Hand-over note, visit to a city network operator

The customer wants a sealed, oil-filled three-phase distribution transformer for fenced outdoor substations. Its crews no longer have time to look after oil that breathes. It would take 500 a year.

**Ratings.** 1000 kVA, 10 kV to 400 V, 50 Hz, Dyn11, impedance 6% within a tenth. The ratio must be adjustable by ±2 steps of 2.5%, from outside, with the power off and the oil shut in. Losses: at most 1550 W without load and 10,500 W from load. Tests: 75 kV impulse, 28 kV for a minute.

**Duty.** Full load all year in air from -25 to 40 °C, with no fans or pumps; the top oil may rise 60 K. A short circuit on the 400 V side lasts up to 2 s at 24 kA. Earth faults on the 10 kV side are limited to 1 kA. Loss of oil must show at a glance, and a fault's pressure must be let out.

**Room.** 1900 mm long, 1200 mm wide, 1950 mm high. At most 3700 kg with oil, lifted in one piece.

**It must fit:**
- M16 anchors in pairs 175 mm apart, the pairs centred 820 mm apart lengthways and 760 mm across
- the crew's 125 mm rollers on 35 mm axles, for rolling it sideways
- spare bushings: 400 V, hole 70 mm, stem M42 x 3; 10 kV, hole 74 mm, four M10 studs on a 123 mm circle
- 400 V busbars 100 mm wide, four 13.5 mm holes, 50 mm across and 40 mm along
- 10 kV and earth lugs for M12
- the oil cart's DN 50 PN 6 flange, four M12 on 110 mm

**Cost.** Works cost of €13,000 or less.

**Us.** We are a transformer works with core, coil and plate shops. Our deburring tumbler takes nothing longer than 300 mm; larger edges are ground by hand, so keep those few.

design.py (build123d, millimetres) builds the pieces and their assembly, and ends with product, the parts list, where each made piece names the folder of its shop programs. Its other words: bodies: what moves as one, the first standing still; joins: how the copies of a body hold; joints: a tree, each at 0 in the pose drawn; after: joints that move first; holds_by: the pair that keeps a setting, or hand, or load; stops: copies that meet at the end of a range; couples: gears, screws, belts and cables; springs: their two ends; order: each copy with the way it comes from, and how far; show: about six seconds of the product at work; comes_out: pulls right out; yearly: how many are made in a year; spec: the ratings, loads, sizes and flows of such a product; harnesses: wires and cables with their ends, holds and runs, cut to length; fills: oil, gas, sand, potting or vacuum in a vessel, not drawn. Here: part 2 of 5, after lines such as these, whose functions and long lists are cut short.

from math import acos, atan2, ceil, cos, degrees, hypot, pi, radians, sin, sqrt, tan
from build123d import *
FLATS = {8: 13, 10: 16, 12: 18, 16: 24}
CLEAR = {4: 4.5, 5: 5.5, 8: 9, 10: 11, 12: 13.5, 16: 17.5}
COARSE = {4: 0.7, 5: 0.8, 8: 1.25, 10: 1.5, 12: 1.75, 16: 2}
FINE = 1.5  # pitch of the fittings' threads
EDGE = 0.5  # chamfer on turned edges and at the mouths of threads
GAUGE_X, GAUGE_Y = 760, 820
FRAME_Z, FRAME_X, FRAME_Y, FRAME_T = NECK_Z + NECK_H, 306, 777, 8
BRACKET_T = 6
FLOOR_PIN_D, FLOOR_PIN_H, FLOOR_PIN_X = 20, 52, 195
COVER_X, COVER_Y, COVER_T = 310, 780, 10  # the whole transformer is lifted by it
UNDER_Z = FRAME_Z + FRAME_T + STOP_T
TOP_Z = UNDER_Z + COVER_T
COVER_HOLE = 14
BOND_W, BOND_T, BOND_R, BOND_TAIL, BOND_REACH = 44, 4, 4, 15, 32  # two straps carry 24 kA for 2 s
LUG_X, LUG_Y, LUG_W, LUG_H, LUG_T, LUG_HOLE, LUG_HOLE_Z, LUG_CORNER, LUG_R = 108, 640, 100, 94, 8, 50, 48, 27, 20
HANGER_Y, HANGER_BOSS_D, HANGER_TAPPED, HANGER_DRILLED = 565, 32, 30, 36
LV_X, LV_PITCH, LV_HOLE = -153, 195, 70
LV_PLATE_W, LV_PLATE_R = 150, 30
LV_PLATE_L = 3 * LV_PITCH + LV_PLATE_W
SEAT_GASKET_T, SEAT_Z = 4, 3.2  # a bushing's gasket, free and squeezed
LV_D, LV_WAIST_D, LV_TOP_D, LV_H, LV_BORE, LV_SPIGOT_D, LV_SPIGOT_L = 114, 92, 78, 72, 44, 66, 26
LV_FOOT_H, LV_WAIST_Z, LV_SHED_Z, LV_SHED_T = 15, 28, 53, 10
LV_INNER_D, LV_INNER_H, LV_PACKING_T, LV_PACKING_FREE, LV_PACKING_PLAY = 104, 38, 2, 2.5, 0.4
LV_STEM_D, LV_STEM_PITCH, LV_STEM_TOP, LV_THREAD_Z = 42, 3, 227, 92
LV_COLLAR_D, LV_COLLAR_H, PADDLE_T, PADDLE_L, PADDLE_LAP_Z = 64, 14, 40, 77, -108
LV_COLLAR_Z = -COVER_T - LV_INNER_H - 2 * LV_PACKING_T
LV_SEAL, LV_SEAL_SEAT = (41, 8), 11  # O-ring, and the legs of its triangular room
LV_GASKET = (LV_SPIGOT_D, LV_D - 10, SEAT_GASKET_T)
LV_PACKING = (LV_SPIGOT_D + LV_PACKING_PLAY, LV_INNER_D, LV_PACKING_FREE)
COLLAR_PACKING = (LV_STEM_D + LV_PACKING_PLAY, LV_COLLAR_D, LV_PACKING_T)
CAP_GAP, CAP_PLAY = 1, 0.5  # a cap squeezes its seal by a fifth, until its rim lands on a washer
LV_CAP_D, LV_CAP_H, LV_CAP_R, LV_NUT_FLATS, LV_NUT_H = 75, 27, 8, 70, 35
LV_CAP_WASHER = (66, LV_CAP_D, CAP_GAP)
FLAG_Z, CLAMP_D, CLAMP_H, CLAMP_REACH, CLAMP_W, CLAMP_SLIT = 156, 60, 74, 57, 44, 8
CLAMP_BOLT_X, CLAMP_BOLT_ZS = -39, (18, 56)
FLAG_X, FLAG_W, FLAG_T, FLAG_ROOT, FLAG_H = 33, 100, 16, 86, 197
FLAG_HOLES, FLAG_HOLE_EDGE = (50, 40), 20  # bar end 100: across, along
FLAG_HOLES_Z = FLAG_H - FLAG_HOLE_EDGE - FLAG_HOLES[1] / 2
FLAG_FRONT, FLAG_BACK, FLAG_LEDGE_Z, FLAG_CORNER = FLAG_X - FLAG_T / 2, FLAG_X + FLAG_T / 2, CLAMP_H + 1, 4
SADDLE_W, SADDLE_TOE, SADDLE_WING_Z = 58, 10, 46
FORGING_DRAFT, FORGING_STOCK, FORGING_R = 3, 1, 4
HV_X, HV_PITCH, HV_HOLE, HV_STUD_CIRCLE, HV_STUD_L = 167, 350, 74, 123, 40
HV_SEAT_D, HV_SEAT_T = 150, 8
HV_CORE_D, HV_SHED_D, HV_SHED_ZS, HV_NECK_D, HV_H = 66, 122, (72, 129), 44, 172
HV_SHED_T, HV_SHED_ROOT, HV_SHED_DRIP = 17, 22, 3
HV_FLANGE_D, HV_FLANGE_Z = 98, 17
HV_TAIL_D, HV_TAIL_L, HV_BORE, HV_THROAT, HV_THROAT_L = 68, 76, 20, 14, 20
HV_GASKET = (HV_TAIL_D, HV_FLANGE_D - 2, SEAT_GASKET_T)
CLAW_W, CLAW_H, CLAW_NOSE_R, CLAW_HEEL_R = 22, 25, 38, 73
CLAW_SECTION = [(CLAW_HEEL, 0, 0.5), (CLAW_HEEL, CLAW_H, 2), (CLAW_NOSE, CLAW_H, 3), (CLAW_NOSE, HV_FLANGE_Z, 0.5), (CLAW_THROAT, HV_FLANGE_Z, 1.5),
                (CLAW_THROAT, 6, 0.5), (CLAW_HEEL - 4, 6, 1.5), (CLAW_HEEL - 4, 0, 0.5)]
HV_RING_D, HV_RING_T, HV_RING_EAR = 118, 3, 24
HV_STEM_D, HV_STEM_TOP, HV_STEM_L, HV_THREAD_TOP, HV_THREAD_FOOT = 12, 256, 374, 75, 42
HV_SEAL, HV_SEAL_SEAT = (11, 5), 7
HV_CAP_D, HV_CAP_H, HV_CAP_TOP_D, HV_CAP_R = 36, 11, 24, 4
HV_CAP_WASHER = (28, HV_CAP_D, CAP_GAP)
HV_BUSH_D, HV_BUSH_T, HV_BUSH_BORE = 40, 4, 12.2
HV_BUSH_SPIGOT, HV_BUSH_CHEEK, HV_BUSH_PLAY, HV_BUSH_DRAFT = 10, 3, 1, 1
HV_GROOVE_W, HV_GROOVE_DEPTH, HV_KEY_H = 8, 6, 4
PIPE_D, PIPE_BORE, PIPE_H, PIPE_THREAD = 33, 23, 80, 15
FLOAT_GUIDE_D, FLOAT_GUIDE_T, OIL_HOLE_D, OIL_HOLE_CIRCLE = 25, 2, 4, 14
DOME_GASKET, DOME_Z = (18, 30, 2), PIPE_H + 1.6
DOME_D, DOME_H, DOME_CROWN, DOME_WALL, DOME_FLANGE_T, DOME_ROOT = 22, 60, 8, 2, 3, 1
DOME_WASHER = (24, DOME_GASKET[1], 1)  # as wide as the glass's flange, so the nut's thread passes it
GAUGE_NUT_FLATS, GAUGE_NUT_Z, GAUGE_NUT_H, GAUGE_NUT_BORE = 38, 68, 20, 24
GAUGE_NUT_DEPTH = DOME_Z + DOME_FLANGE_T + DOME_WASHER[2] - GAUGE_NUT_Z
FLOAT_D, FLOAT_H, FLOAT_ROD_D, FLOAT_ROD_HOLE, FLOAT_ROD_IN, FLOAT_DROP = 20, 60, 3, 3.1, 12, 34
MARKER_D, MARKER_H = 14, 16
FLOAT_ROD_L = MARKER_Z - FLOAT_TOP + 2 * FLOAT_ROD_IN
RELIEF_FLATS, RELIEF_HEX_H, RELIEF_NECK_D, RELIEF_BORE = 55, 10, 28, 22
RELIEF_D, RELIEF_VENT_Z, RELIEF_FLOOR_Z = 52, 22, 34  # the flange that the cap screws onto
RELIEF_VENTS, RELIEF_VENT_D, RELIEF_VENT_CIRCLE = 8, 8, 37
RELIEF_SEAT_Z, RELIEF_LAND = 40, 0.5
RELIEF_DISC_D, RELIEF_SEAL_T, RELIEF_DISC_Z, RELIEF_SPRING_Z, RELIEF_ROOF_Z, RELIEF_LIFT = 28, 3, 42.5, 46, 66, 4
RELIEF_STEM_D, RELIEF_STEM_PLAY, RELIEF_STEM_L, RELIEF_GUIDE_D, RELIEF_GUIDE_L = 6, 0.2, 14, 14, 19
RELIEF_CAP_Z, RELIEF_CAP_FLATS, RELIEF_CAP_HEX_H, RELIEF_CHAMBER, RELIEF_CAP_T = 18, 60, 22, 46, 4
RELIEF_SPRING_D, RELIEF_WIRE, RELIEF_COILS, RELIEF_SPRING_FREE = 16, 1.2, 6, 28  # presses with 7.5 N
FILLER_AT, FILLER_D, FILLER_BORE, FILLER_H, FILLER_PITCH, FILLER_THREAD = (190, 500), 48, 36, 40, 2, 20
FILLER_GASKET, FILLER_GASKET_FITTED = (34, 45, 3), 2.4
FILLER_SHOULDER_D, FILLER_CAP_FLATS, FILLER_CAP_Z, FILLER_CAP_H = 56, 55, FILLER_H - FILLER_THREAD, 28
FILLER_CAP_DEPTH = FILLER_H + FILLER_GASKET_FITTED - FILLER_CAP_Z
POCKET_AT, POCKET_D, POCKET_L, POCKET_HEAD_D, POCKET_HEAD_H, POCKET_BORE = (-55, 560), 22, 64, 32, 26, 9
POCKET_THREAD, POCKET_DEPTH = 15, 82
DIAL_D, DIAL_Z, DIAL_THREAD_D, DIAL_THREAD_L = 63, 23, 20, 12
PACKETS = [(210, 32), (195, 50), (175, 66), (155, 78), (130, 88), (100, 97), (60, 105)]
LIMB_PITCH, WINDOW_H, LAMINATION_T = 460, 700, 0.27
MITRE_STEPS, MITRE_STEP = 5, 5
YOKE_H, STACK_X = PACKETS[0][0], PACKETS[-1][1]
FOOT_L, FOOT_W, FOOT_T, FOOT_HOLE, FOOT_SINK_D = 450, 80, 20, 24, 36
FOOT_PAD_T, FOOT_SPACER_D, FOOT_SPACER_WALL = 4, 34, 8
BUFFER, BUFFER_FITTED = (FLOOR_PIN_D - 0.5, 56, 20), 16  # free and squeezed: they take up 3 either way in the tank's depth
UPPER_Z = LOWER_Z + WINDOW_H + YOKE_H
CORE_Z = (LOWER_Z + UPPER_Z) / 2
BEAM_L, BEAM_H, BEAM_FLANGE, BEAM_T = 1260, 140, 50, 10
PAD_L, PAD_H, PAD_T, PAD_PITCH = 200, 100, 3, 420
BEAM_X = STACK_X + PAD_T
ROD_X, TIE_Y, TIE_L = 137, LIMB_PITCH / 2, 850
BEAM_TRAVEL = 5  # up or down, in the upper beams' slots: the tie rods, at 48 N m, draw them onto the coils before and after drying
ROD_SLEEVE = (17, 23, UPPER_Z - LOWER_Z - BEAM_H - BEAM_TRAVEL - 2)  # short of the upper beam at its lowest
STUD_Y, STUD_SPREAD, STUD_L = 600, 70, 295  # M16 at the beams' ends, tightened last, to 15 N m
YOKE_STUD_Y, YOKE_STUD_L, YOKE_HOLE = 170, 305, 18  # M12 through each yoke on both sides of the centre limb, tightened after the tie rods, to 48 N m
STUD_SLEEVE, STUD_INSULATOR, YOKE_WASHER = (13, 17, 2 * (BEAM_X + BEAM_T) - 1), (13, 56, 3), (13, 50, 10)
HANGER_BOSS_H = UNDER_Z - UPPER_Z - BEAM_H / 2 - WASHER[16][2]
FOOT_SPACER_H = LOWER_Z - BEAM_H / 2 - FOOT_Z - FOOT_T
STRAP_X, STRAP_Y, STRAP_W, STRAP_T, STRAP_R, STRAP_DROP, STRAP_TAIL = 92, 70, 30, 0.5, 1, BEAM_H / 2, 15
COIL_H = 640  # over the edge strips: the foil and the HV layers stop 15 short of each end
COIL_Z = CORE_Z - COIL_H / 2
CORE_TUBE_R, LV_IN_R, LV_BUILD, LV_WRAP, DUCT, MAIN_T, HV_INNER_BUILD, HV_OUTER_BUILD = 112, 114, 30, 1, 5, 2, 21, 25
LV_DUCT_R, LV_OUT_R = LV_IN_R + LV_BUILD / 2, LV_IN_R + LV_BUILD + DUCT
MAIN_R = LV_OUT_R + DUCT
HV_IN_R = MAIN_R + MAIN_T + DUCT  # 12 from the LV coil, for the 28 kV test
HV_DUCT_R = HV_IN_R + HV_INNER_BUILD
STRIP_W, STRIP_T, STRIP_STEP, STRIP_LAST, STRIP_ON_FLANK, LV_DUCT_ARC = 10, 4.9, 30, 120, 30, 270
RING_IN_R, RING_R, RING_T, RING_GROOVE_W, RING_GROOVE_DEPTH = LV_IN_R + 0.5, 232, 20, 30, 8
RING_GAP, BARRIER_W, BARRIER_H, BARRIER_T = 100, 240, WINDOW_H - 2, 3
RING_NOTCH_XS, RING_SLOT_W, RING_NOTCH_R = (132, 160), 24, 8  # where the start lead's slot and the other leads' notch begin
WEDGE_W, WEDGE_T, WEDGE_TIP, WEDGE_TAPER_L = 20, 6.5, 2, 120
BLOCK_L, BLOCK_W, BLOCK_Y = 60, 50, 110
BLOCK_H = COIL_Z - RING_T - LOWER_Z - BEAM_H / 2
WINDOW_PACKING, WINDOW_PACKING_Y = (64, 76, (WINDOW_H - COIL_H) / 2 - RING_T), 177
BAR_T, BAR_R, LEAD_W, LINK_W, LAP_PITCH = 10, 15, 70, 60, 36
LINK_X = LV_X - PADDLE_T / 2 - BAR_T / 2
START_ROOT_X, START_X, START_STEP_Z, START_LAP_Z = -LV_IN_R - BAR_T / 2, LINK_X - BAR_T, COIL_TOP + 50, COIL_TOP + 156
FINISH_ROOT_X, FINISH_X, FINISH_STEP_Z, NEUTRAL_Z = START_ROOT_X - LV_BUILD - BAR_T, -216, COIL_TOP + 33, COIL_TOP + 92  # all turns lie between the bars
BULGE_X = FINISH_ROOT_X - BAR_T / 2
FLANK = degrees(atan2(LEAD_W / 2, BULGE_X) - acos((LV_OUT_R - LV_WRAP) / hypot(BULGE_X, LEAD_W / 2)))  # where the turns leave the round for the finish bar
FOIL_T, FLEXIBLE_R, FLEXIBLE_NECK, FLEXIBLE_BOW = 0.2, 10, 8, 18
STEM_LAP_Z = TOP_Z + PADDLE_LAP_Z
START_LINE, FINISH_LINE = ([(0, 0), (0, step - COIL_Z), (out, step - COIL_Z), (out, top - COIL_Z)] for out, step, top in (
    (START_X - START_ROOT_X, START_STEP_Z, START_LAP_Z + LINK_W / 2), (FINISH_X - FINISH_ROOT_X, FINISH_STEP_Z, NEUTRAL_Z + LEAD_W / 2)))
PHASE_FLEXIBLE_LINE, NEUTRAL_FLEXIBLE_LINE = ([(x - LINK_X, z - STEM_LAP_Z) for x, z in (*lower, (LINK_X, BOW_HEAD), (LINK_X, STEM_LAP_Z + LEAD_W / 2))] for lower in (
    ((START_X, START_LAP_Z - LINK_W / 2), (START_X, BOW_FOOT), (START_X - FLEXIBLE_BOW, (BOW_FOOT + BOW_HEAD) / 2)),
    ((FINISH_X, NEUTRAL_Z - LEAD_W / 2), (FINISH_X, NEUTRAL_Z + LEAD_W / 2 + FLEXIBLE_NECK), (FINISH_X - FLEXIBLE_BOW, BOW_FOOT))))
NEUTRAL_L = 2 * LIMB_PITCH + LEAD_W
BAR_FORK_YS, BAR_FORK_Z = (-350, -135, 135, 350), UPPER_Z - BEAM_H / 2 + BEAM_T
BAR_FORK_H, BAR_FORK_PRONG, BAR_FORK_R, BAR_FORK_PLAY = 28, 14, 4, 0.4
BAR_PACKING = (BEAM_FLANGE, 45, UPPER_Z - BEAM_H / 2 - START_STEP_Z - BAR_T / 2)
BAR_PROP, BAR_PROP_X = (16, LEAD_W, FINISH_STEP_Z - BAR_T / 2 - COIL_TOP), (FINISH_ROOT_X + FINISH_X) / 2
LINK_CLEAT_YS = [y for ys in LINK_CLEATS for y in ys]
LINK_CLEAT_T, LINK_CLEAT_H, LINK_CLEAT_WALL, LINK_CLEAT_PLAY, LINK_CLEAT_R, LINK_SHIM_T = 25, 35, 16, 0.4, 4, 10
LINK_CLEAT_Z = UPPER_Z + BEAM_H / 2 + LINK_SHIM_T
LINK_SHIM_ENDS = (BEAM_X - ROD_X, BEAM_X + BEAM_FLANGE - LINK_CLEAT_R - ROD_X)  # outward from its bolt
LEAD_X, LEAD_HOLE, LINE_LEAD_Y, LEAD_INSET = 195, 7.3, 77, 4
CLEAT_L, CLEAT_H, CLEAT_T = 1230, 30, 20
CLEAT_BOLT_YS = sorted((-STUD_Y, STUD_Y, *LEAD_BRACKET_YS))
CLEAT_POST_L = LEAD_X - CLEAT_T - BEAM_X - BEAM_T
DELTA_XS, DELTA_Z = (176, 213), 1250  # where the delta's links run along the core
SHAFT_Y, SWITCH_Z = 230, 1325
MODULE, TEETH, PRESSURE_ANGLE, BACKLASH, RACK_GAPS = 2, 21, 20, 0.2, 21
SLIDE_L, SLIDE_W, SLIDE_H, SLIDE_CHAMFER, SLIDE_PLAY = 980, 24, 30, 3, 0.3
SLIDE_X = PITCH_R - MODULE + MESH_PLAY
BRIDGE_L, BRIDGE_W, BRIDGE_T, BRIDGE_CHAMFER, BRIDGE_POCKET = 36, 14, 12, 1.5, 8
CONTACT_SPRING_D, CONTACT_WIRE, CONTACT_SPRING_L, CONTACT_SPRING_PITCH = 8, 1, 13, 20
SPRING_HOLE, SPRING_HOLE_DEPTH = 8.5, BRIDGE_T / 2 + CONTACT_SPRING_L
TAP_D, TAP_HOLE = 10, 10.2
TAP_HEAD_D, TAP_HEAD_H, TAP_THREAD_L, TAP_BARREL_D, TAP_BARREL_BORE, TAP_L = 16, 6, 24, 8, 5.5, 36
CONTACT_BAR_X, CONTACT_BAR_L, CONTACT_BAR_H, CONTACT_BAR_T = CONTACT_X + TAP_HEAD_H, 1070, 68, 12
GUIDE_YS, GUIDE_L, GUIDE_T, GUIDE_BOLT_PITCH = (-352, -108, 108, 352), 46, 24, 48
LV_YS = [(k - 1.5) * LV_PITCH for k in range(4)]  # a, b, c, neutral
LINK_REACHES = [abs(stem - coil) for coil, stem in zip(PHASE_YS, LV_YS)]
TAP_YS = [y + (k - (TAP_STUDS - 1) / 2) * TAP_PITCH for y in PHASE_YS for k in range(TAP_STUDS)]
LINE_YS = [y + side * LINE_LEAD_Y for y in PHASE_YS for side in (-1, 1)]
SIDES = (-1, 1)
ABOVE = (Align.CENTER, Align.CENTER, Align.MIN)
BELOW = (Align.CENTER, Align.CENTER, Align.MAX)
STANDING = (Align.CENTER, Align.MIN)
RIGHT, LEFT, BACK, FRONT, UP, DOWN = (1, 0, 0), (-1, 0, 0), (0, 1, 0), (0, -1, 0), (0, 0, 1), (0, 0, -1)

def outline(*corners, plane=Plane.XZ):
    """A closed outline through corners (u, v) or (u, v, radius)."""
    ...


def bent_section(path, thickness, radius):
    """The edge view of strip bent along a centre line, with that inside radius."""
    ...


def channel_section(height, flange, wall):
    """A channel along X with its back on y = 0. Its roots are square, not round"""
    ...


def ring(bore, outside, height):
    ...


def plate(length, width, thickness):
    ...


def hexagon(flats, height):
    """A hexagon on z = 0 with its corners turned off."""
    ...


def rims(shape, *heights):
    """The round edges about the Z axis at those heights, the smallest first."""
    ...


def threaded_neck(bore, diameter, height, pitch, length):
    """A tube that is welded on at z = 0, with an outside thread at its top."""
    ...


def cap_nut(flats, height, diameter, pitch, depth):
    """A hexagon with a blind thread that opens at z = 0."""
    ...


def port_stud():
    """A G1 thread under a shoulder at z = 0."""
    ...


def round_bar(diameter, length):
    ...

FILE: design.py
def make_lv_plate():
    """Non-magnetic, so that no ring of iron closes round one LV stem and heats up. It is butt welded into the cover with 309L wire.

    The bevels that the welder grinds on both edges are left out
    """
    with BuildPart() as part:
        with BuildSketch():
            RectangleRounded(LV_PLATE_W, LV_PLATE_L, LV_PLATE_R)
            with Locations(*[(0, y) for y in LV_YS]):
                Circle(LV_HOLE / 2, mode=Mode.SUBTRACT)
        extrude(amount=COVER_T)
    return part.part


def make_hv_seat():
    """Lifts a bushing's gasket clear of rain on the cover, and carries its four studs."""
    return ring(HV_HOLE, HV_SEAT_D, HV_SEAT_T)


def make_bond_strap():
    """Earths the cover: it reaches round the gasket's joint, from a bolt's head at z = 0 to its nut."""
    upper, lower = BOND_T / 2, FRAME_Z - TOP_Z - BOND_T / 2
    with BuildPart() as strap:
        extrude(bent_section([(-BOND_TAIL, upper), (BOND_REACH, upper), (BOND_REACH, lower), (-BOND_TAIL, lower)], BOND_T, BOND_R), BOND_W / 2, both=True)
        Hole(COVER_HOLE / 2)
    return strap.part


def make_lifting_lug():
    with BuildPart() as lug:
        with BuildSketch() as face:
            Rectangle(LUG_W, LUG_H, align=STANDING)
            chamfer(face.vertices().group_by(Axis.Y)[-1], LUG_CORNER)
            fillet(face.vertices().sort_by(Axis.Y)[2:], LUG_R)
            with Locations((0, LUG_HOLE_Z)):
                Circle(LUG_HOLE / 2, mode=Mode.SUBTRACT)
        extrude(amount=LUG_T / 2, both=True)
    return lug.part


def make_hanger_boss():
    """A post under the cover, welded on at z = 0: the active part hangs from four, which also brace its top in transport."""
    with BuildPart() as boss:
        Cylinder(HANGER_BOSS_D / 2, HANGER_BOSS_H, align=ABOVE)
        with Locations((0, 0, HANGER_BOSS_H)):
            CounterBoreHole((16 - COARSE[16]) / 2, 8, HANGER_TAPPED, HANGER_DRILLED)  # tapped M16
    return boss.part


def make_filler_neck():
    """The cap's rim lands on its shoulder, which limits the gasket's squeeze to a fifth."""
    with BuildPart() as neck:
        add(threaded_neck(FILLER_BORE, FILLER_D, FILLER_H, FILLER_PITCH, FILLER_THREAD))
        add(ring(FILLER_BORE, FILLER_SHOULDER_D, FILLER_CAP_Z))
    return neck.part


def make_filler_gasket():
    return ring(*FILLER_GASKET)


def make_filler_cap():
    return cap_nut(FILLER_CAP_FLATS, FILLER_CAP_H, FILLER_D, FILLER_PITCH, FILLER_CAP_DEPTH)


def make_thermometer_pocket():
    with BuildPart() as pocket:
        Cylinder(POCKET_HEAD_D / 2, POCKET_HEAD_H, align=ABOVE)
        Cylinder(POCKET_D / 2, POCKET_L, align=BELOW)
        with Locations((0, 0, POCKET_HEAD_H)):
            CounterBoreHole(POCKET_BORE / 2, DIAL_THREAD_D / 2, POCKET_THREAD, POCKET_DEPTH)
            Hole((DIAL_THREAD_D - FINE) / 2, POCKET_THREAD + 2 * FINE)
        chamfer(rims(pocket, POCKET_HEAD_H, -POCKET_L), EDGE)
    return pocket.part


# LV bushing

def make_lv_gasket():
    return ring(*LV_GASKET)


def make_lv_porcelain():
    rim, waist, spigot = LV_D / 2, LV_WAIST_D / 2, LV_SPIGOT_D / 2
    with BuildPart() as porcelain:
        revolve(outline((0, -LV_SPIGOT_L), (spigot, -LV_SPIGOT_L, 2), (spigot, SEAT_Z), (rim, SEAT_Z, 3), (rim, LV_FOOT_H, 5), (waist, LV_WAIST_Z, 14),
                        (waist, LV_SHED_Z, 5), (rim, LV_SHED_Z, 4), (rim, LV_SHED_Z + LV_SHED_T, 6), (LV_TOP_D / 2, LV_H, 6), (0, LV_H)), Axis.Z)
        Hole(LV_BORE / 2)
    return porcelain.part


def make_lv_inner_porcelain():
    with BuildPart() as porcelain:
        Cylinder(LV_INNER_D / 2, LV_INNER_H, align=BELOW)
        fillet(porcelain.edges().filter_by(GeomType.CIRCLE), 4)
        CounterBoreHole(LV_BORE / 2, LV_HOLE / 2, LV_SPIGOT_L - COVER_T + 2)
    return porcelain.part


def make_lv_packing():
    """Cushions the inner porcelain on the cover; it stretches over a spigot that is fired oversize."""
    return ring(*LV_PACKING)


def make_collar_packing():
    return ring(*COLLAR_PACKING)


def make_lv_stem():
    with BuildPart() as stem:
        with Locations((0, 0, LV_COLLAR_Z)):
            Cylinder(LV_STEM_D / 2, LV_STEM_TOP - LV_COLLAR_Z, align=ABOVE)  # M42 x 3
            Cylinder(LV_COLLAR_D / 2, LV_COLLAR_H + PADDLE_L, align=BELOW)
        chamfer(stem.edges().sort_by(Axis.Z)[-1], 2)
        with Locations((0, 0, LV_COLLAR_Z - LV_COLLAR_H)), GridLocations(2 * PADDLE_T, 0, 2, 1):
            Box(PADDLE_T, LV_COLLAR_D, PADDLE_L, align=BELOW, mode=Mode.SUBTRACT)
        with Locations(Plane.YZ), Locations((0, PADDLE_LAP_Z)), GridLocations(0, LAP_PITCH, 1, 2):
            Hole(CLEAR[12] / 2)
    return stem.part


def stem_cap(profile, stem, seal_seat):
    """A cap whose cone wedges an O-ring into the corner between the stem and the porcelain's top."""
    with BuildPart() as cap:
        revolve(profile, Axis.Z)
        with Locations(Plane.YX):
            CounterSinkHole((stem + CAP_PLAY) / 2, stem / 2 + seal_seat - CAP_GAP, counter_sink_angle=90)
    return cap.part


def make_lv_cap_washer():
    """Leads the nut's force past the soft seal into the porcelain, and so onto the cover's gasket."""
    return ring(*LV_CAP_WASHER)


def make_lv_cap():
    profile = outline((0, 0), (LV_CAP_D / 2, 0), (LV_CAP_D / 2, LV_CAP_H, LV_CAP_R), (0, LV_CAP_H))
    return stem_cap(profile, LV_STEM_D, LV_SEAL_SEAT)


def make_lv_nut():
    with BuildPart() as nut:
        add(hexagon(LV_NUT_FLATS, LV_NUT_H))
        Hole(LV_STEM_D / 2)
        chamfer(rims(nut, 0, LV_NUT_H)[:2], EDGE)
    return nut.part


def drafted(reach, *corners):
    """An outline in the parting plane y = 0, tapered that far into both dies."""
    with BuildPart() as half:
        extrude(outline(*[corner[:2] for corner in corners]), reach, taper=FORGING_DRAFT)
        for x, z, radius in (corner for corner in corners if len(corner) == 3):
            fillet(half.edges().filter_by(Plane.XZ, reverse=True).sort_by_distance((x, 0, z))[0], radius)
        mirror(about=Plane.XZ)
    return half.part


def flag_forging():
    """Barrel and ears, a saddle that slopes up to the pad, and the pad with stock on its faces and end."""
    wing, lean = FLAG_W / 2, tan(radians(FORGING_DRAFT))
    stock, foot = FORGING_STOCK + wing * lean, -FORGING_STOCK - CLAMP_D / 2 * lean
    front, back, top = FLAG_FRONT - stock, FLAG_BACK + stock, FLAG_H + stock
    clamp_sides = drafted(wing, (-CLAMP_REACH, foot, 18), (back + 1, foot), (back + 1, top), (front, top), (front, CLAMP_H, FORGING_R), (-CLAMP_REACH, CLAMP_H, 18))
    with BuildPart() as clamp:
        with BuildSketch(Plane.XY.offset(foot)) as plan:
            Circle(CLAMP_D / 2)
            Rectangle(CLAMP_REACH, CLAMP_W, align=(Align.MAX, Align.CENTER))
            fillet(plan.vertices().group_by(Axis.X)[1], FORGING_R)
        extrude(amount=FLAG_ROOT)
        add(clamp_sides, mode=Mode.INTERSECT)
    with BuildPart() as pad:
        edge = [(SADDLE_W / 2, foot), (SADDLE_W / 2, SADDLE_WING_Z, 10), (wing, FLAG_ROOT, 10), (wing, top)]
        extrude(outline(*edge, *[(-y, *rest) for y, *rest in reversed(edge)], plane=Plane.YZ), back, dir=RIGHT)
        add(drafted(wing, (front, foot), (back + 1, foot), (back + 1, top + 1), (front, top + 1)), mode=Mode.INTERSECT)
    with BuildPart() as forging:
        Box(back, SADDLE_W, 2 * FLAG_ROOT, align=(Align.MIN, Align.CENTER, Align.CENTER))
        add(clamp_sides, mode=Mode.INTERSECT)
        add(pad.part)
        add(drafted(wing, (-wing, foot), (SADDLE_TOE, foot), (back, FLAG_ROOT, 20), (back, top), (-wing, top)), mode=Mode.INTERSECT)
        add(clamp.part)
    return forging.part


def make_flag():
    """A slit clamp that screws onto the stem, with an offset pad for a bar end 100."""
    with BuildPart() as flag:
        add(flag_forging())
        machined = outline((-FLAG_W, 0), (FLAG_BACK, 0), (FLAG_BACK, FLAG_H), (FLAG_FRONT, FLAG_H), (FLAG_FRONT, FLAG_LEDGE_Z), (-FLAG_W, FLAG_LEDGE_Z))
        extrude(machined, FLAG_W, both=True, mode=Mode.INTERSECT)
        fillet(flag.edges().filter_by(Axis.X).group_by(Axis.Z)[-1], FLAG_CORNER)
        Hole(LV_STEM_D / 2)
        chamfer(rims(flag, 0)[0], EDGE)
        Box(CLAMP_REACH, CLAMP_SLIT, CLAMP_H, align=(Align.MAX, Align.CENTER, Align.MIN), mode=Mode.SUBTRACT)
        with Locations(Plane.XZ), Locations(*[(CLAMP_BOLT_X, z) for z in CLAMP_BOLT_ZS]):
            Hole(CLEAR[10] / 2)
        with Locations(Plane.YZ), Locations((0, FLAG_HOLES_Z)), GridLocations(*FLAG_HOLES, 2, 2):
            Hole(CLEAR[12] / 2)
    return flag.part


# HV bushing

def make_hv_gasket():
    return ring(*HV_GASKET)


def make_hv_porcelain():
    core, rim, flange, tail, neck = HV_CORE_D / 2, HV_SHED_D / 2, HV_FLANGE_D / 2, HV_TAIL_D / 2, HV_NECK_D / 2
    sheds = [corner for z, above in zip(HV_SHED_ZS, (core, neck))
             for corner in ((core, z + HV_SHED_DRIP, 5), (rim, z, 7), (rim, z + HV_SHED_T, 9), (above, z + HV_SHED_DRIP + HV_SHED_ROOT, 6))]
    with BuildPart() as porcelain:
        revolve(outline((0, -HV_TAIL_L), (tail, -HV_TAIL_L, 6), (tail, SEAT_Z), (flange, SEAT_Z, 2), (flange, HV_FLANGE_Z, 2), (core, HV_FLANGE_Z, 4),
                        *sheds, (neck, HV_H, 5), (0, HV_H)), Axis.Z)
        with Locations(Plane((0, 0, -HV_TAIL_L), z_dir=DOWN)):
            CounterBoreHole(HV_THROAT / 2, HV_BORE / 2, HV_TAIL_L + HV_H - HV_THROAT_L)
            Box(HV_TAIL_D, HV_GROOVE_W, HV_GROOVE_DEPTH, align=BELOW, mode=Mode.SUBTRACT)  # takes the stem bush's key, and lets oil into the bore
    return porcelain.part


def make_claw():
    """Its nose bears on the porcelain's flange and its heel on the seat; the origin is on its stud."""
    with BuildPart() as claw:
        extrude(outline(*CLAW_SECTION), CLAW_W / 2, both=True)
        Hole(CLEAR[10] / 2)
    return claw.part


def make_clamp_ring():
    with BuildPart() as part:
        with BuildSketch():
            Circle(HV_RING_D / 2)
            with PolarLocations(HV_STUD_CIRCLE / 2, 4):
                Circle(HV_RING_EAR / 2)
                Circle(CLEAR[10] / 2, mode=Mode.SUBTRACT)
            Circle(HV_FLANGE_D / 2 + 1.5, mode=Mode.SUBTRACT)
        extrude(amount=HV_RING_T)
    return part.part


def make_hv_stem():
    with BuildPart() as stem:
        Cylinder(HV_STEM_D / 2, HV_STEM_L, align=BELOW)  # M12 at both ends
        chamfer(stem.edges().filter_by(GeomType.CIRCLE), 1)
    return stem.part


def make_stem_bush():
    """Keeps the stem from turning: its key lies in the porcelain's groove, and its cheeks hold the nut that is locked on the stem."""
    with BuildPart() as bush:
        with BuildSketch():
            Circle(HV_BUSH_D / 2)
        extrude(amount=-HV_BUSH_T - HV_BUSH_CHEEK, taper=HV_BUSH_DRAFT)
        with BuildSketch(Plane.XY.offset(-HV_BUSH_T)):
            Rectangle(HV_BUSH_D, FLATS[HV_STEM_D] + 0.3)
        extrude(amount=-HV_BUSH_CHEEK, taper=-HV_BUSH_DRAFT, mode=Mode.SUBTRACT)
        with BuildSketch():
            Circle((HV_BORE - HV_BUSH_PLAY) / 2)
        extrude(amount=HV_BUSH_SPIGOT, taper=HV_BUSH_DRAFT)
        with BuildSketch():
            SlotOverall(HV_BUSH_D - 2, HV_GROOVE_W - HV_BUSH_PLAY)
        extrude(amount=HV_KEY_H, taper=HV_BUSH_DRAFT)
        with BuildSketch():
            Circle(HV_BUSH_BORE / 2)
        extrude(amount=HV_BUSH_SPIGOT, both=True, taper=-HV_BUSH_DRAFT, mode=Mode.SUBTRACT)
    return bush.part


def make_hv_cap_washer():
    return ring(*HV_CAP_WASHER)


def make_hv_cap():
    profile = outline((0, 0), (HV_CAP_D / 2, 0), (HV_CAP_D / 2, HV_CAP_H / 2, HV_CAP_R), (HV_CAP_TOP_D / 2, HV_CAP_H), (0, HV_CAP_H))
    return stem_cap(profile, HV_STEM_D, HV_SEAL_SEAT)


# Oil gauge

def make_gauge_pipe():
    with BuildPart() as pipe:
        add(threaded_neck(PIPE_BORE, PIPE_D, PIPE_H, FINE, PIPE_THREAD))
        with Locations((0, 0, PIPE_H)):
            Hole(FLOAT_GUIDE_D / 2, FLOAT_GUIDE_T)
    return pipe.part


def make_float_guide():
    with BuildPart() as guide:
        Cylinder(FLOAT_GUIDE_D / 2 - 0.1, FLOAT_GUIDE_T, align=ABOVE)
        Hole(FLOAT_ROD_D / 2 + 0.15)
        with PolarLocations(OIL_HOLE_CIRCLE / 2, 4):
            Hole(OIL_HOLE_D / 2)
    return guide.part


def make_float():
    with BuildPart() as body:
        Cylinder(FLOAT_D / 2, FLOAT_H, align=BELOW)
        chamfer(body.edges().sort_by(Axis.Z)[-1], 5)  # leaves the guide's oil holes open
        Hole(FLOAT_ROD_HOLE / 2, FLOAT_ROD_IN)
    return body.part


def make_float_rod():
    return round_bar(FLOAT_ROD_D, FLOAT_ROD_L)


def make_marker():
    with BuildPart() as marker:
        Cylinder(MARKER_D / 2, MARKER_H, align=ABOVE)
        chamfer(marker.edges().sort_by(Axis.Z)[-1], 2)
        Hole(FLOAT_ROD_HOLE / 2, FLOAT_ROD_IN)
    return marker.part


def make_dome_gasket():
    return ring(*DOME_GASKET)


def make_gauge_dome():
    outer, inner, flange = DOME_D / 2, DOME_D / 2 - DOME_WALL, DOME_GASKET[1] / 2
    with BuildPart() as dome:
        revolve(outline((inner, 0), (flange, 0), (flange, DOME_FLANGE_T), (outer, DOME_FLANGE_T, DOME_ROOT), (outer, DOME_H, DOME_CROWN), (0, DOME_H),
                        (0, DOME_H - DOME_WALL), (inner, DOME_H - DOME_WALL, DOME_CROWN - DOME_WALL)), Axis.Z)
    return dome.part


def make_dome_washer():
    """Keeps the nut off the glass."""
    return ring(*DOME_WASHER)


def make_gauge_nut():
    with BuildPart() as nut:
        add(cap_nut(GAUGE_NUT_FLATS, GAUGE_NUT_H, PIPE_D, FINE, GAUGE_NUT_DEPTH))
        Hole(GAUGE_NUT_BORE / 2)
    return nut.part


# Relief valve

def make_relief_body():
    """The seat stands on a cone above a threaded flange. The vents run down through the flange: they face away from the rain, and drain its floor."""
    neck, rim, land = RELIEF_NECK_D / 2, RELIEF_D / 2, RELIEF_BORE / 2 + RELIEF_LAND
    with BuildPart() as body:
        revolve(outline((0, 0), (neck, 0), (neck, RELIEF_VENT_Z), (rim, RELIEF_VENT_Z), (rim, RELIEF_FLOOR_Z), (neck, RELIEF_FLOOR_Z),
                        (land, RELIEF_SEAT_Z), (0, RELIEF_SEAT_Z)), Axis.Z)
        chamfer(rims(body, RELIEF_FLOOR_Z)[-1], 1)
        add(hexagon(RELIEF_FLATS, RELIEF_HEX_H))
        add(port_stud())
        Hole(RELIEF_BORE / 2)
        with Locations((0, 0, RELIEF_FLOOR_Z)), PolarLocations(RELIEF_VENT_CIRCLE / 2, RELIEF_VENTS):
            Hole(RELIEF_VENT_D / 2, RELIEF_FLOOR_Z - RELIEF_VENT_Z)
    return body.part


def make_relief_seal():
    """Drawn half a millimetre into its seat; the spring presses it in by less than a tenth"""
    return round_bar(RELIEF_DISC_D, RELIEF_SEAL_T)


def make_relief_disc():
    with BuildPart() as disc:
        Cylinder(RELIEF_DISC_D / 2, RELIEF_SPRING_Z - RELIEF_DISC_Z, align=ABOVE)
        Cylinder(RELIEF_SPRING_D / 2 - 2, RELIEF_ROOF_Z - RELIEF_LIFT - RELIEF_DISC_Z, align=ABOVE)  # guides the spring and ends the lift
        Cylinder((RELIEF_STEM_D - RELIEF_STEM_PLAY) / 2, RELIEF_ROOF_Z + RELIEF_STEM_L - RELIEF_DISC_Z, align=ABOVE)
        chamfer(disc.edges().sort_by(Axis.Z)[-1], EDGE)
    return disc.part


def make_relief_spring():
    return ring(RELIEF_SPRING_D - 2 * RELIEF_WIRE, RELIEF_SPRING_D, RELIEF_ROOF_Z - RELIEF_SPRING_Z)


def make_relief_cap():
    """A closed bell that hoods seat, spring and stem. Its shoulder lands on the body's flange, and its rim hangs below the vents as a drip edge."""
    shoulder, roof = RELIEF_FLOOR_Z - RELIEF_CAP_Z, RELIEF_ROOF_Z - RELIEF_CAP_Z
    bell, boss, crown = RELIEF_CHAMBER / 2 + RELIEF_CAP_T, RELIEF_GUIDE_D / 2, roof + RELIEF_CAP_T
    with BuildPart() as cap:
        add(cap_nut(RELIEF_CAP_FLATS, RELIEF_CAP_HEX_H, RELIEF_D, FINE, shoulder))
        revolve(outline((0, RELIEF_CAP_HEX_H), (bell, RELIEF_CAP_HEX_H), (bell, crown, RELIEF_CAP_T), (boss, crown, 2),
                        (boss, crown + RELIEF_GUIDE_L, 2), (0, crown + RELIEF_GUIDE_L)), Axis.Z)
        Hole(RELIEF_CHAMBER / 2, roof)
        Hole(RELIEF_STEM_D / 2, roof + RELIEF_GUIDE_L)  # blind guide for the stem
    return cap.part


# Core: sheets lie square to Z. The mitres lap each other in five steps, one every two sheets; the solids step packet by packet

def stacked(sheet):
    """Packets on both sides of z = 0; sheet gives the corners for a half width, and for a shift at the mitres."""
    with BuildPart() as stack:
        below = 0
        for k, (width, above) in enumerate(PACKETS):
            shift = (k % MITRE_STEPS - MITRE_STEPS // 2) * MITRE_STEP
            extrude(outline(*sheet(width / 2, shift), plane=Plane.XY.offset(below)), above - below, dir=UP)
            below = above
        mirror(about=Plane.XY)
    return stack.part


def make_lower_yoke():
    end = LIMB_PITCH
    with BuildPart() as yoke:
        add(stacked(lambda w, s: [(s - end - w, w), (s - end + w, -w), (s - w, -w), (s, 0), (s + w, -w), (s + end - w, -w), (s + end + w, w)]))
        with GridLocations(2 * YOKE_STUD_Y, 0, 2, 1):
            Hole(YOKE_HOLE / 2)
    return yoke.part


def make_upper_yoke():
    """Two sheets part round the earth strap; their parting is a slit here"""
    with BuildPart() as yoke:
        add(make_lower_yoke())
        with Locations((STRAP_Y, 0, -STRAP_X)):
            Box(STRAP_W, STRAP_DROP, STRAP_T, align=(Align.CENTER, Align.MIN, Align.MAX), mode=Mode.SUBTRACT)
    return yoke.part


def make_outer_limb():
    end = UPPER_Z - CORE_Z
    return stacked(lambda w, s: [(s - end - w, w), (s - end + w, -w), (s + end - w, -w), (s + end + w, w)])


def make_centre_limb():
    end = UPPER_Z - CORE_Z
    return stacked(lambda w, s: [(-end, s), (s - end + w, -w), (s + end - w, -w), (end, -s), (end - w - s, w), (w - end - s, w)])


def yoke_beam(top_holes, bottom_holes):
    """A clamp channel with holes for the cross studs, and for a pair of M16 in each flange."""
    with BuildPart() as beam:
        extrude(channel_section(BEAM_H, BEAM_FLANGE, BEAM_T), BEAM_L / 2, both=True)
        with Locations(Plane.XZ), GridLocations(2 * STUD_Y, STUD_SPREAD, 2, 2):
            Hole(CLEAR[16] / 2)
        for z, spread in ((BEAM_H / 2, top_holes), (-BEAM_H / 2, bottom_holes)):
            with Locations((0, ROD_X - BEAM_X, z)), GridLocations(spread, 0, 2, 1):
                Hole(CLEAR[16] / 2, BEAM_T)
    return beam.part


def make_lower_beam():
    with BuildPart() as beam:
        add(yoke_beam(2 * TIE_Y, GAUGE_Y))
        with Locations(Plane.XZ), GridLocations(2 * YOKE_STUD_Y, 0, 2, 1):
            Hole(YOKE_HOLE / 2)
    return beam.part


def make_upper_beam():
    """Slotted for the yoke studs: with these slackened it slides on the yoke, and all of the tie rods' pull goes into the coils."""
    with BuildPart() as beam:
        add(yoke_beam(2 * HANGER_Y, 2 * TIE_Y))
        with BuildSketch(Plane.XZ), GridLocations(2 * YOKE_STUD_Y, 0, 2, 1):
            SlotCenterToCenter(2 * BEAM_TRAVEL, YOKE_HOLE, rotation=90)
        extrude(amount=-BEAM_T, mode=Mode.SUBTRACT)
        with Locations(Plane.XZ), Locations(*[(-y, 0) for y in CLEAT_BOLT_YS]):
            Hole(4)  # tapped M8 for the cleats
        with Locations((STRAP_Y, ROD_X - BEAM_X, BEAM_H / 2)):
            Hole(4, BEAM_T)  # tapped M8 for the earth strap
        with Locations(*[(y, ROD_X - BEAM_X, -BEAM_H / 2) for y in BAR_FORK_YS]):
            Hole(4, BEAM_T)  # tapped M8 for the bar forks
        with Locations(*[(y, ROD_X - BEAM_X, BEAM_H / 2) for y in LINK_CLEAT_YS]):
            Hole(5, BEAM_T)  # tapped M10 for the link cleats
    return beam.part


def make_foot():
    with BuildPart() as foot:
        Box(FOOT_L, FOOT_W, FOOT_T, align=ABOVE)
        with GridLocations(2 * ROD_X, 0, 2, 1):
            Hole(8)  # tapped M16
        with Locations(Plane.YX), GridLocations(0, 2 * FLOOR_PIN_X, 1, 2):
            CounterSinkHole(FOOT_HOLE / 2, FOOT_SINK_D / 2, counter_sink_angle=90)  # finds the floor pin and clears its weld
    return foot.part


def make_foot_buffer():
    """Pushed over a floor pin. It gives, so that the cover always comes down on its stops."""
    return ring(*BUFFER)


def make_foot_spacer():
    return ring(FOOT_SPACER_D - 2 * FOOT_SPACER_WALL, FOOT_SPACER_D, FOOT_SPACER_H)


def make_foot_pad():
    return plate(2 * STACK_X, FOOT_W, FOOT_PAD_T)


def make_yoke_pad():
    return plate(PAD_L, PAD_H, PAD_T)


def make_earth_strap():
    """Tucked 50 deep between the yoke's sheets, where the middle pads press them, and bolted to the beam: the core's one earth."""
    reach = ROD_X - STRAP_X
    with BuildPart() as strap:
        extrude(bent_section([(STRAP_T / 2, -STRAP_DROP), (STRAP_T / 2, STRAP_T / 2), (reach + STRAP_TAIL, STRAP_T / 2)], STRAP_T, STRAP_R), STRAP_W / 2, both=True)
        with Locations((reach, 0)):
            Hole(CLEAR[8] / 2)
    return strap.part


def make_stud_sleeve():
    """With the insulators under the nuts, it keeps a yoke stud from shorting the sheets or closing a turn round the flux."""
    return ring(*STUD_SLEEVE)


def make_stud_insulator():
    return ring(*STUD_INSULATOR)


def make_yoke_washer():
    """Thick and wide enough to carry a yoke stud's pull across the beam's slot."""
    return ring(*YOKE_WASHER)


# Coils and their insulation

def make_core_cylinder():
    return ring(2 * CORE_TUBE_R, 2 * LV_IN_R, COIL_H + 2 * RING_T)


def turn_outline(radius):
    """What a turn outside the LV foil encloses: a circle, drawn out toward -x over the finish bar."""
    corner = radius - LV_OUT_R + LV_WRAP
    with BuildSketch() as sketch:
        with BuildLine():
            round_part = CenterArc((0, 0), radius, -FLANK, 2 * FLANK)
            first = CenterArc((BULGE_X, LEAD_W / 2), corner, FLANK, 180 - FLANK)
            second = CenterArc((BULGE_X, -LEAD_W / 2), corner, 180, 180 - FLANK)
            for before, after in ((round_part, first), (first, second), (second, round_part)):
                Line(before @ 1, after @ 0)
        make_face()
    return sketch.sketch


def wound_shell(radius, build):
    with BuildPart() as shell:
        extrude(turn_outline(radius + build), COIL_H)
        extrude(turn_outline(radius), COIL_H, mode=Mode.SUBTRACT)
    return shell.part

def make_lv_coil():
    """Aluminium foil and layer paper, from the start bar on the core cylinder to the finish bar under the outer wrap, round an oil duct."""
    duct = outline((LV_DUCT_R, 0), (LV_DUCT_R + DUCT, 0), (LV_DUCT_R + DUCT, COIL_H), (LV_DUCT_R, COIL_H), plane=Plane.XZ.rotated((0, 0, -LV_DUCT_ARC / 2)))
    with BuildPart() as coil:
        extrude(turn_outline(LV_OUT_R), COIL_H)
        Hole(LV_IN_R)
        revolve(duct, Axis.Z, LV_DUCT_ARC, mode=Mode.SUBTRACT)
        Box(LV_IN_R + BAR_T, LEAD_W, COIL_H, align=(Align.MAX, Align.CENTER, Align.MIN), mode=Mode.SUBTRACT)
        with Locations((FINISH_ROOT_X, 0)):
            Box(BAR_T, LEAD_W, COIL_H, align=ABOVE, mode=Mode.SUBTRACT)
    return coil.part


def make_main_cylinder():
    """The barrier between the two oil ducts that part LV and HV; it runs on past the conductors, between their edge strips."""
    return wound_shell(MAIN_R, MAIN_T)


def make_hv_inner_coil():
    """Aluminium strip in layers, from the winding's start to its break; taps leave the last layer 0, 22 and 44 turns before the break."""
    return wound_shell(HV_IN_R, HV_INNER_BUILD)


def make_hv_outer_coil():
    """From the break to the winding's finish; taps leave the first layer 0, 22 and 44 turns after the break."""
    return wound_shell(HV_DUCT_R + DUCT, HV_OUTER_BUILD)


def make_duct_strip():
    return plate(STRIP_T, STRIP_W, COIL_H)


def make_limb_wedge():
    """Driven down between limb and core cylinder, thin end first, once the coil block is on."""
    with BuildPart() as wedge:
        extrude(outline((WEDGE_T, 0), (WEDGE_T, COIL_H), (0, COIL_H), (0, WEDGE_TAPER_L), (WEDGE_T - WEDGE_TIP, 0)), WEDGE_W / 2, both=True)
    return wedge.part


def make_lower_ring():
    """The coils stand on its face at z = 0; radial grooves lead oil to their ducts."""
    with BuildPart() as part:
        with BuildSketch():
            Circle(RING_R)
            Rectangle(2 * RING_R + 2, LIMB_PITCH - BARRIER_T, mode=Mode.INTERSECT)
            Circle(RING_IN_R, mode=Mode.SUBTRACT)
        extrude(amount=-RING_T)
        with BuildSketch(), PolarLocations(0.75 * RING_R, 360 // STRIP_STEP, STRIP_STEP / 2):
            Rectangle(0.6 * RING_R, RING_GROOVE_W)
        extrude(amount=-RING_GROOVE_DEPTH, mode=Mode.SUBTRACT)
    return part.part


def make_upper_ring():
    slot, notch = RING_NOTCH_XS
    edge, step = LINE_LEAD_Y + RING_SLOT_W / 2, LINE_LEAD_Y - RING_SLOT_W / 2
    with BuildPart() as part:
        add(make_lower_ring())
        with BuildSketch():
            Rectangle(RING_R, RING_GAP, align=(Align.MAX, Align.CENTER))  # for the LV bars
            add(outline((RING_R, -edge), (RING_R, edge), *[(x, y, RING_NOTCH_R) for x, y in ((slot, edge), (slot, step), (notch, step), (notch, -edge))],
                        plane=Plane.XY))  # for the HV leads
        extrude(amount=-RING_T, mode=Mode.SUBTRACT)
    return part.part


def make_coil_block():
    return plate(BLOCK_L, BLOCK_W, BLOCK_H)


def make_window_packing():
    """Backs an end ring on the yoke, where no beam lies over it. The upper ones are planed to fit, and driven in once the dry coils are pressed."""
    return plate(*WINDOW_PACKING)


def make_rod_sleeve():
    """Covers a tie rod where it passes the HV coils."""
    return ring(*ROD_SLEEVE)


def make_phase_barrier():
    return plate(BARRIER_W, BARRIER_H, BARRIER_T)


def make_cleat():
    with BuildPart() as cleat:
        Box(CLEAT_L, CLEAT_H, CLEAT_T, align=ABOVE)
        with Locations(Plane.XZ), Locations(*[(y, 0) for y in TAP_YS + LINE_YS]):
            Hole(LEAD_HOLE / 2)
        with Locations(*[(y, 0) for y in CLEAT_BOLT_YS]):
            Hole(CLEAR[8] / 2)
    return cleat.part


def make_cleat_post():
    with BuildPart() as post:
        Box(CLEAT_H, CLEAT_H, CLEAT_POST_L, align=ABOVE)
        Hole(CLEAR[8] / 2)
    return post.part


def make_lead_bracket():
    """A cleat post that reaches up round the beam's flange and carries the delta's links."""
    holes = [(x - BEAM_X - BEAM_T, DELTA_Z - UPPER_Z) for x in DELTA_XS]
    half = CLEAT_H / 2
    inner, outer, top = holes[0][0] - half, holes[1][0] + half, DELTA_Z - UPPER_Z + half
    with BuildPart() as bracket:
        extrude(outline((0, -half), (CLEAT_POST_L, -half), (CLEAT_POST_L, half + 8, 6), (outer, BEAM_H / 2, 20), (outer, top, 8), (inner, top, 8),
                        (inner, BEAM_H / 2 - 15, 6), (half, half, 6), (0, half)), CLEAT_T / 2, both=True)
        with Locations(Plane.XZ), Locations(*holes):
            Hole(LEAD_HOLE / 2)
        with Locations(Plane.YZ):
            Hole(CLEAR[8] / 2)
    return bracket.part


# LV bars

def make_start_bar():
    with BuildPart() as bar:
        extrude(bent_section(START_LINE, BAR_T, BAR_R), LEAD_W / 2, both=True)
        with Locations(Plane.YZ), Locations((0, START_LAP_Z - COIL_Z)), GridLocations(LAP_PITCH, 0, 2, 1):
            Hole(CLEAR[12] / 2)
    return bar.part


def make_finish_bar():
    with BuildPart() as bar:
        extrude(bent_section(FINISH_LINE, BAR_T, BAR_R), LEAD_W / 2, both=True)
    return bar.part


def make_neutral_bar():
    with BuildPart() as bar:
        Box(NEUTRAL_L, LEAD_W, BAR_T, align=ABOVE)
        with Locations((LV_YS[3], 0)), GridLocations(0, LAP_PITCH, 1, 2):
            Hole(CLEAR[12] / 2)
    return bar.part


def flexible(line, *lower_holes):
    """A pack of copper foils, welded solid at its laps: it gives between the coils and a bushing. The origin is in the lap on the stem."""
    with BuildPart() as pack:
        extrude(bent_section(line, BAR_T, FLEXIBLE_R), LEAD_W / 2, both=True)
        with Locations(Plane.YZ), Locations(*[(0, s * LAP_PITCH / 2) for s in SIDES], *lower_holes):
            Hole(CLEAR[12] / 2)
    return pack.part


def make_phase_flexible():
    return flexible(PHASE_FLEXIBLE_LINE, *[(s * LAP_PITCH / 2, START_LAP_Z - STEM_LAP_Z) for s in SIDES])


def make_neutral_flexible():
    return flexible(NEUTRAL_FLEXIBLE_LINE, *[(0, NEUTRAL_Z - STEM_LAP_Z + s * LAP_PITCH / 2) for s in SIDES])


def make_bar_fork():
    """Straddles the neutral bar and braces it against a short circuit's forces. The origin is where its bolt enters the beam's flange."""
    heel, middle, half = BEAM_X + BEAM_T - ROD_X, BAR_T - FINISH_X - ROD_X, (BAR_T + BAR_FORK_PLAY) / 2
    inner, outer = middle - half - BAR_FORK_PRONG, middle + half + BAR_FORK_PRONG
    roof = NEUTRAL_Z + LEAD_W / 2 - BAR_FORK_Z + BEAM_TRAVEL + BAR_FORK_R
    top = roof + BAR_FORK_PRONG
    with BuildPart() as fork:
        extrude(outline((heel, 0), (middle - half, 0, 2), (middle - half, roof, BAR_FORK_R), (middle + half, roof, BAR_FORK_R), (middle + half, 0, 2),
                        (outer, 0, 2), (outer, top, 10), (inner, top, 10), (inner, BAR_FORK_H, 10), (heel, BAR_FORK_H)), CLEAT_T / 2, both=True)
        Hole(CLEAR[8] / 2)
    return fork.part


def make_bar_packing():
    """Keeps a start bar off the beam under which it steps out. It is planed to fit, and slid in once the dry coils are pressed."""
    return plate(*BAR_PACKING)


def make_bar_prop():
    """Stands on the HV coil's edge strips under a finish bar's step, which a short circuit forces down. It is trimmed to a tight fit."""
    return plate(*BAR_PROP)


def make_link_cleat():
    """Threaded over a link, it holds it all round against a short circuit's forces, and bears on the edge of the beam's upper flange.

    The origin is where its bolt enters the shim.
    """
    heel, edge, middle, height = BEAM_X - ROD_X, BEAM_X + BEAM_FLANGE - ROD_X, -LINK_X - ROD_X, START_LAP_Z - LINK_CLEAT_Z
    outer, foot = middle + BAR_T / 2 + LINK_CLEAT_WALL, height - LINK_W / 2 - LINK_CLEAT_WALL
    with BuildPart() as cleat:
        extrude(outline((heel, 0), (edge, 0, LINK_CLEAT_R), (edge, foot, 10), (outer, foot, 10), (outer, LINK_CLEAT_H, 20), (heel, LINK_CLEAT_H, LINK_CLEAT_R)),
                LINK_CLEAT_T / 2, both=True)
        with BuildSketch(Plane.XZ), Locations((middle, height)):
            SlotOverall(LINK_W + LINK_CLEAT_PLAY, BAR_T + LINK_CLEAT_PLAY, rotation=90)
        extrude(amount=LINK_CLEAT_T / 2, both=True, mode=Mode.SUBTRACT)
        Hole(CLEAR[10] / 2)
    return cleat.part


def make_link_shim():
    """Lies between the beam and a link cleat; it is planed to fit once the dry coils are pressed."""
    heel, toe = LINK_SHIM_ENDS
    with BuildPart() as shim:
        with Locations(((heel + toe) / 2, 0)):
            Box(toe - heel, LINK_CLEAT_T, LINK_SHIM_T, align=ABOVE)
        Hole(CLEAR[10] / 2)
    return shim.part


def phase_link(phase):
    """A round-edged copper bar from a start bar along to the flexible under that phase's stem."""
    with BuildPart() as link:
        with BuildSketch(Plane.YZ):
            SlotOverall(LINK_W, BAR_T, align=STANDING)
        extrude(amount=(LINK_REACHES[phase] + LEAD_W) / 2, both=True)
        with GridLocations(LINK_REACHES[phase], 0, 2, 1), GridLocations(LAP_PITCH, 0, 2, 1):
            Hole(CLEAR[12] / 2)
    return link.part


def make_link_a():
    return phase_link(0)


def make_link_b():
    return phase_link(1)


def make_link_c():
    return phase_link(2)


# Tap switch

def make_switch_bracket():
    with BuildPart() as bracket:
        with BuildSketch():
            with Locations((0, -CONTACT_BAR_H / 2 - 4)):
                Rectangle(GUIDE_T, UNDER_Z - SWITCH_Z + CONTACT_BAR_H / 2 + 4, align=STANDING)
            with GridLocations(0, GUIDE_BOLT_PITCH, 1, 2):
                Circle(CLEAR[8] / 2, mode=Mode.SUBTRACT)
        extrude(amount=BRACKET_T)
    return bracket.part


def make_contact_bar():
    with BuildPart() as bar:
        Box(CONTACT_BAR_L, CONTACT_BAR_H, CONTACT_BAR_T, align=ABOVE)
        with Locations(*[(y, 0) for y in TAP_YS]):
            Hole(TAP_HOLE / 2)
        with Locations(*[(y, 0) for y in GUIDE_YS]), GridLocations(0, GUIDE_BOLT_PITCH, 1, 2):
            Hole(CLEAR[8] / 2)
    return bar.part


def make_tap_stud():
    """A contact head, an M10 shank and a barrel for the lead."""
    head, shank, barrel = TAP_HEAD_D / 2, TAP_D / 2, TAP_BARREL_D / 2
    with BuildPart() as stud:
        revolve(outline((0, -TAP_HEAD_H), (head, -TAP_HEAD_H), (head, 0), (shank, 0), (shank, TAP_THREAD_L - shank + barrel),
                        (barrel, TAP_THREAD_L), (barrel, TAP_L), (0, TAP_L)), Axis.Z)
        chamfer(rims(stud, -TAP_HEAD_H), 1)
        with Locations((0, 0, TAP_L)):
            Hole(TAP_BARREL_BORE / 2, TAP_L - TAP_THREAD_L)
    return stud.part


def make_switch_slide():
    """Rack teeth in the face at z = 0, pockets for the three bridges in the face opposite."""
    slope, middle = tan(radians(PRESSURE_ANGLE)), (pi * MODULE + BACKLASH) / 4
    mouth, root, depth = middle + MODULE * slope, middle - 1.25 * MODULE * slope, 2.25 * MODULE
    with BuildPart() as slide:
        Box(SLIDE_L, SLIDE_H, SLIDE_W, align=ABOVE)
        chamfer(slide.edges().filter_by(Axis.X), SLIDE_CHAMFER)
        with BuildSketch(Plane.XZ), Locations((SHAFT_Y, 0)), GridLocations(pi * MODULE, 0, RACK_GAPS, 1):
            Polygon((-mouth, 0), (mouth, 0), (root, depth), (-root, depth), align=None)
        extrude(amount=SLIDE_H, both=True, mode=Mode.SUBTRACT)
        with BuildSketch(Plane.XY.offset(SLIDE_W)), GridLocations(LIMB_PITCH, 0, 3, 1):
            SlotOverall(BRIDGE_L + SLIDE_PLAY, BRIDGE_W + SLIDE_PLAY)
        extrude(amount=-BRIDGE_POCKET, mode=Mode.SUBTRACT)
        with Locations((0, 0, SLIDE_W)), GridLocations(LIMB_PITCH, 0, 3, 1), GridLocations(CONTACT_SPRING_PITCH, 0, 2, 1):
            Hole(SPRING_HOLE / 2, SPRING_HOLE_DEPTH)
    return slide.part


def make_bridge():
    with BuildPart() as bridge:
        with BuildSketch():
            SlotOverall(BRIDGE_L, BRIDGE_W)
        extrude(amount=BRIDGE_T)
        chamfer(bridge.edges().group_by(Axis.Z)[-1], BRIDGE_CHAMFER)
    return bridge.part


def make_contact_spring():
    return ring(CONTACT_SPRING_D - 2 * CONTACT_WIRE, CONTACT_SPRING_D, CONTACT_SPRING_L)


def make_slide_guide():
    """Its face at x = 0 sits on the contact bar."""
    with BuildPart() as guide:
        with BuildSketch():
            Rectangle(GUIDE_L, CONTACT_BAR_H, align=(Align.MAX, Align.CENTER))
            with Locations((SLIDE_X + SLIDE_W / 2 - CONTACT_BAR_X, 0)):
                RectangleRounded(SLIDE_W + SLIDE_PLAY, SLIDE_H + SLIDE_PLAY, 3.5, mode=Mode.SUBTRACT)
        extrude(amount=GUIDE_T / 2, both=True)
        with Locations(Plane.YZ), GridLocations(GUIDE_BOLT_PITCH, 0, 2, 1):
            Hole(CLEAR[8] / 2)
    return guide.part
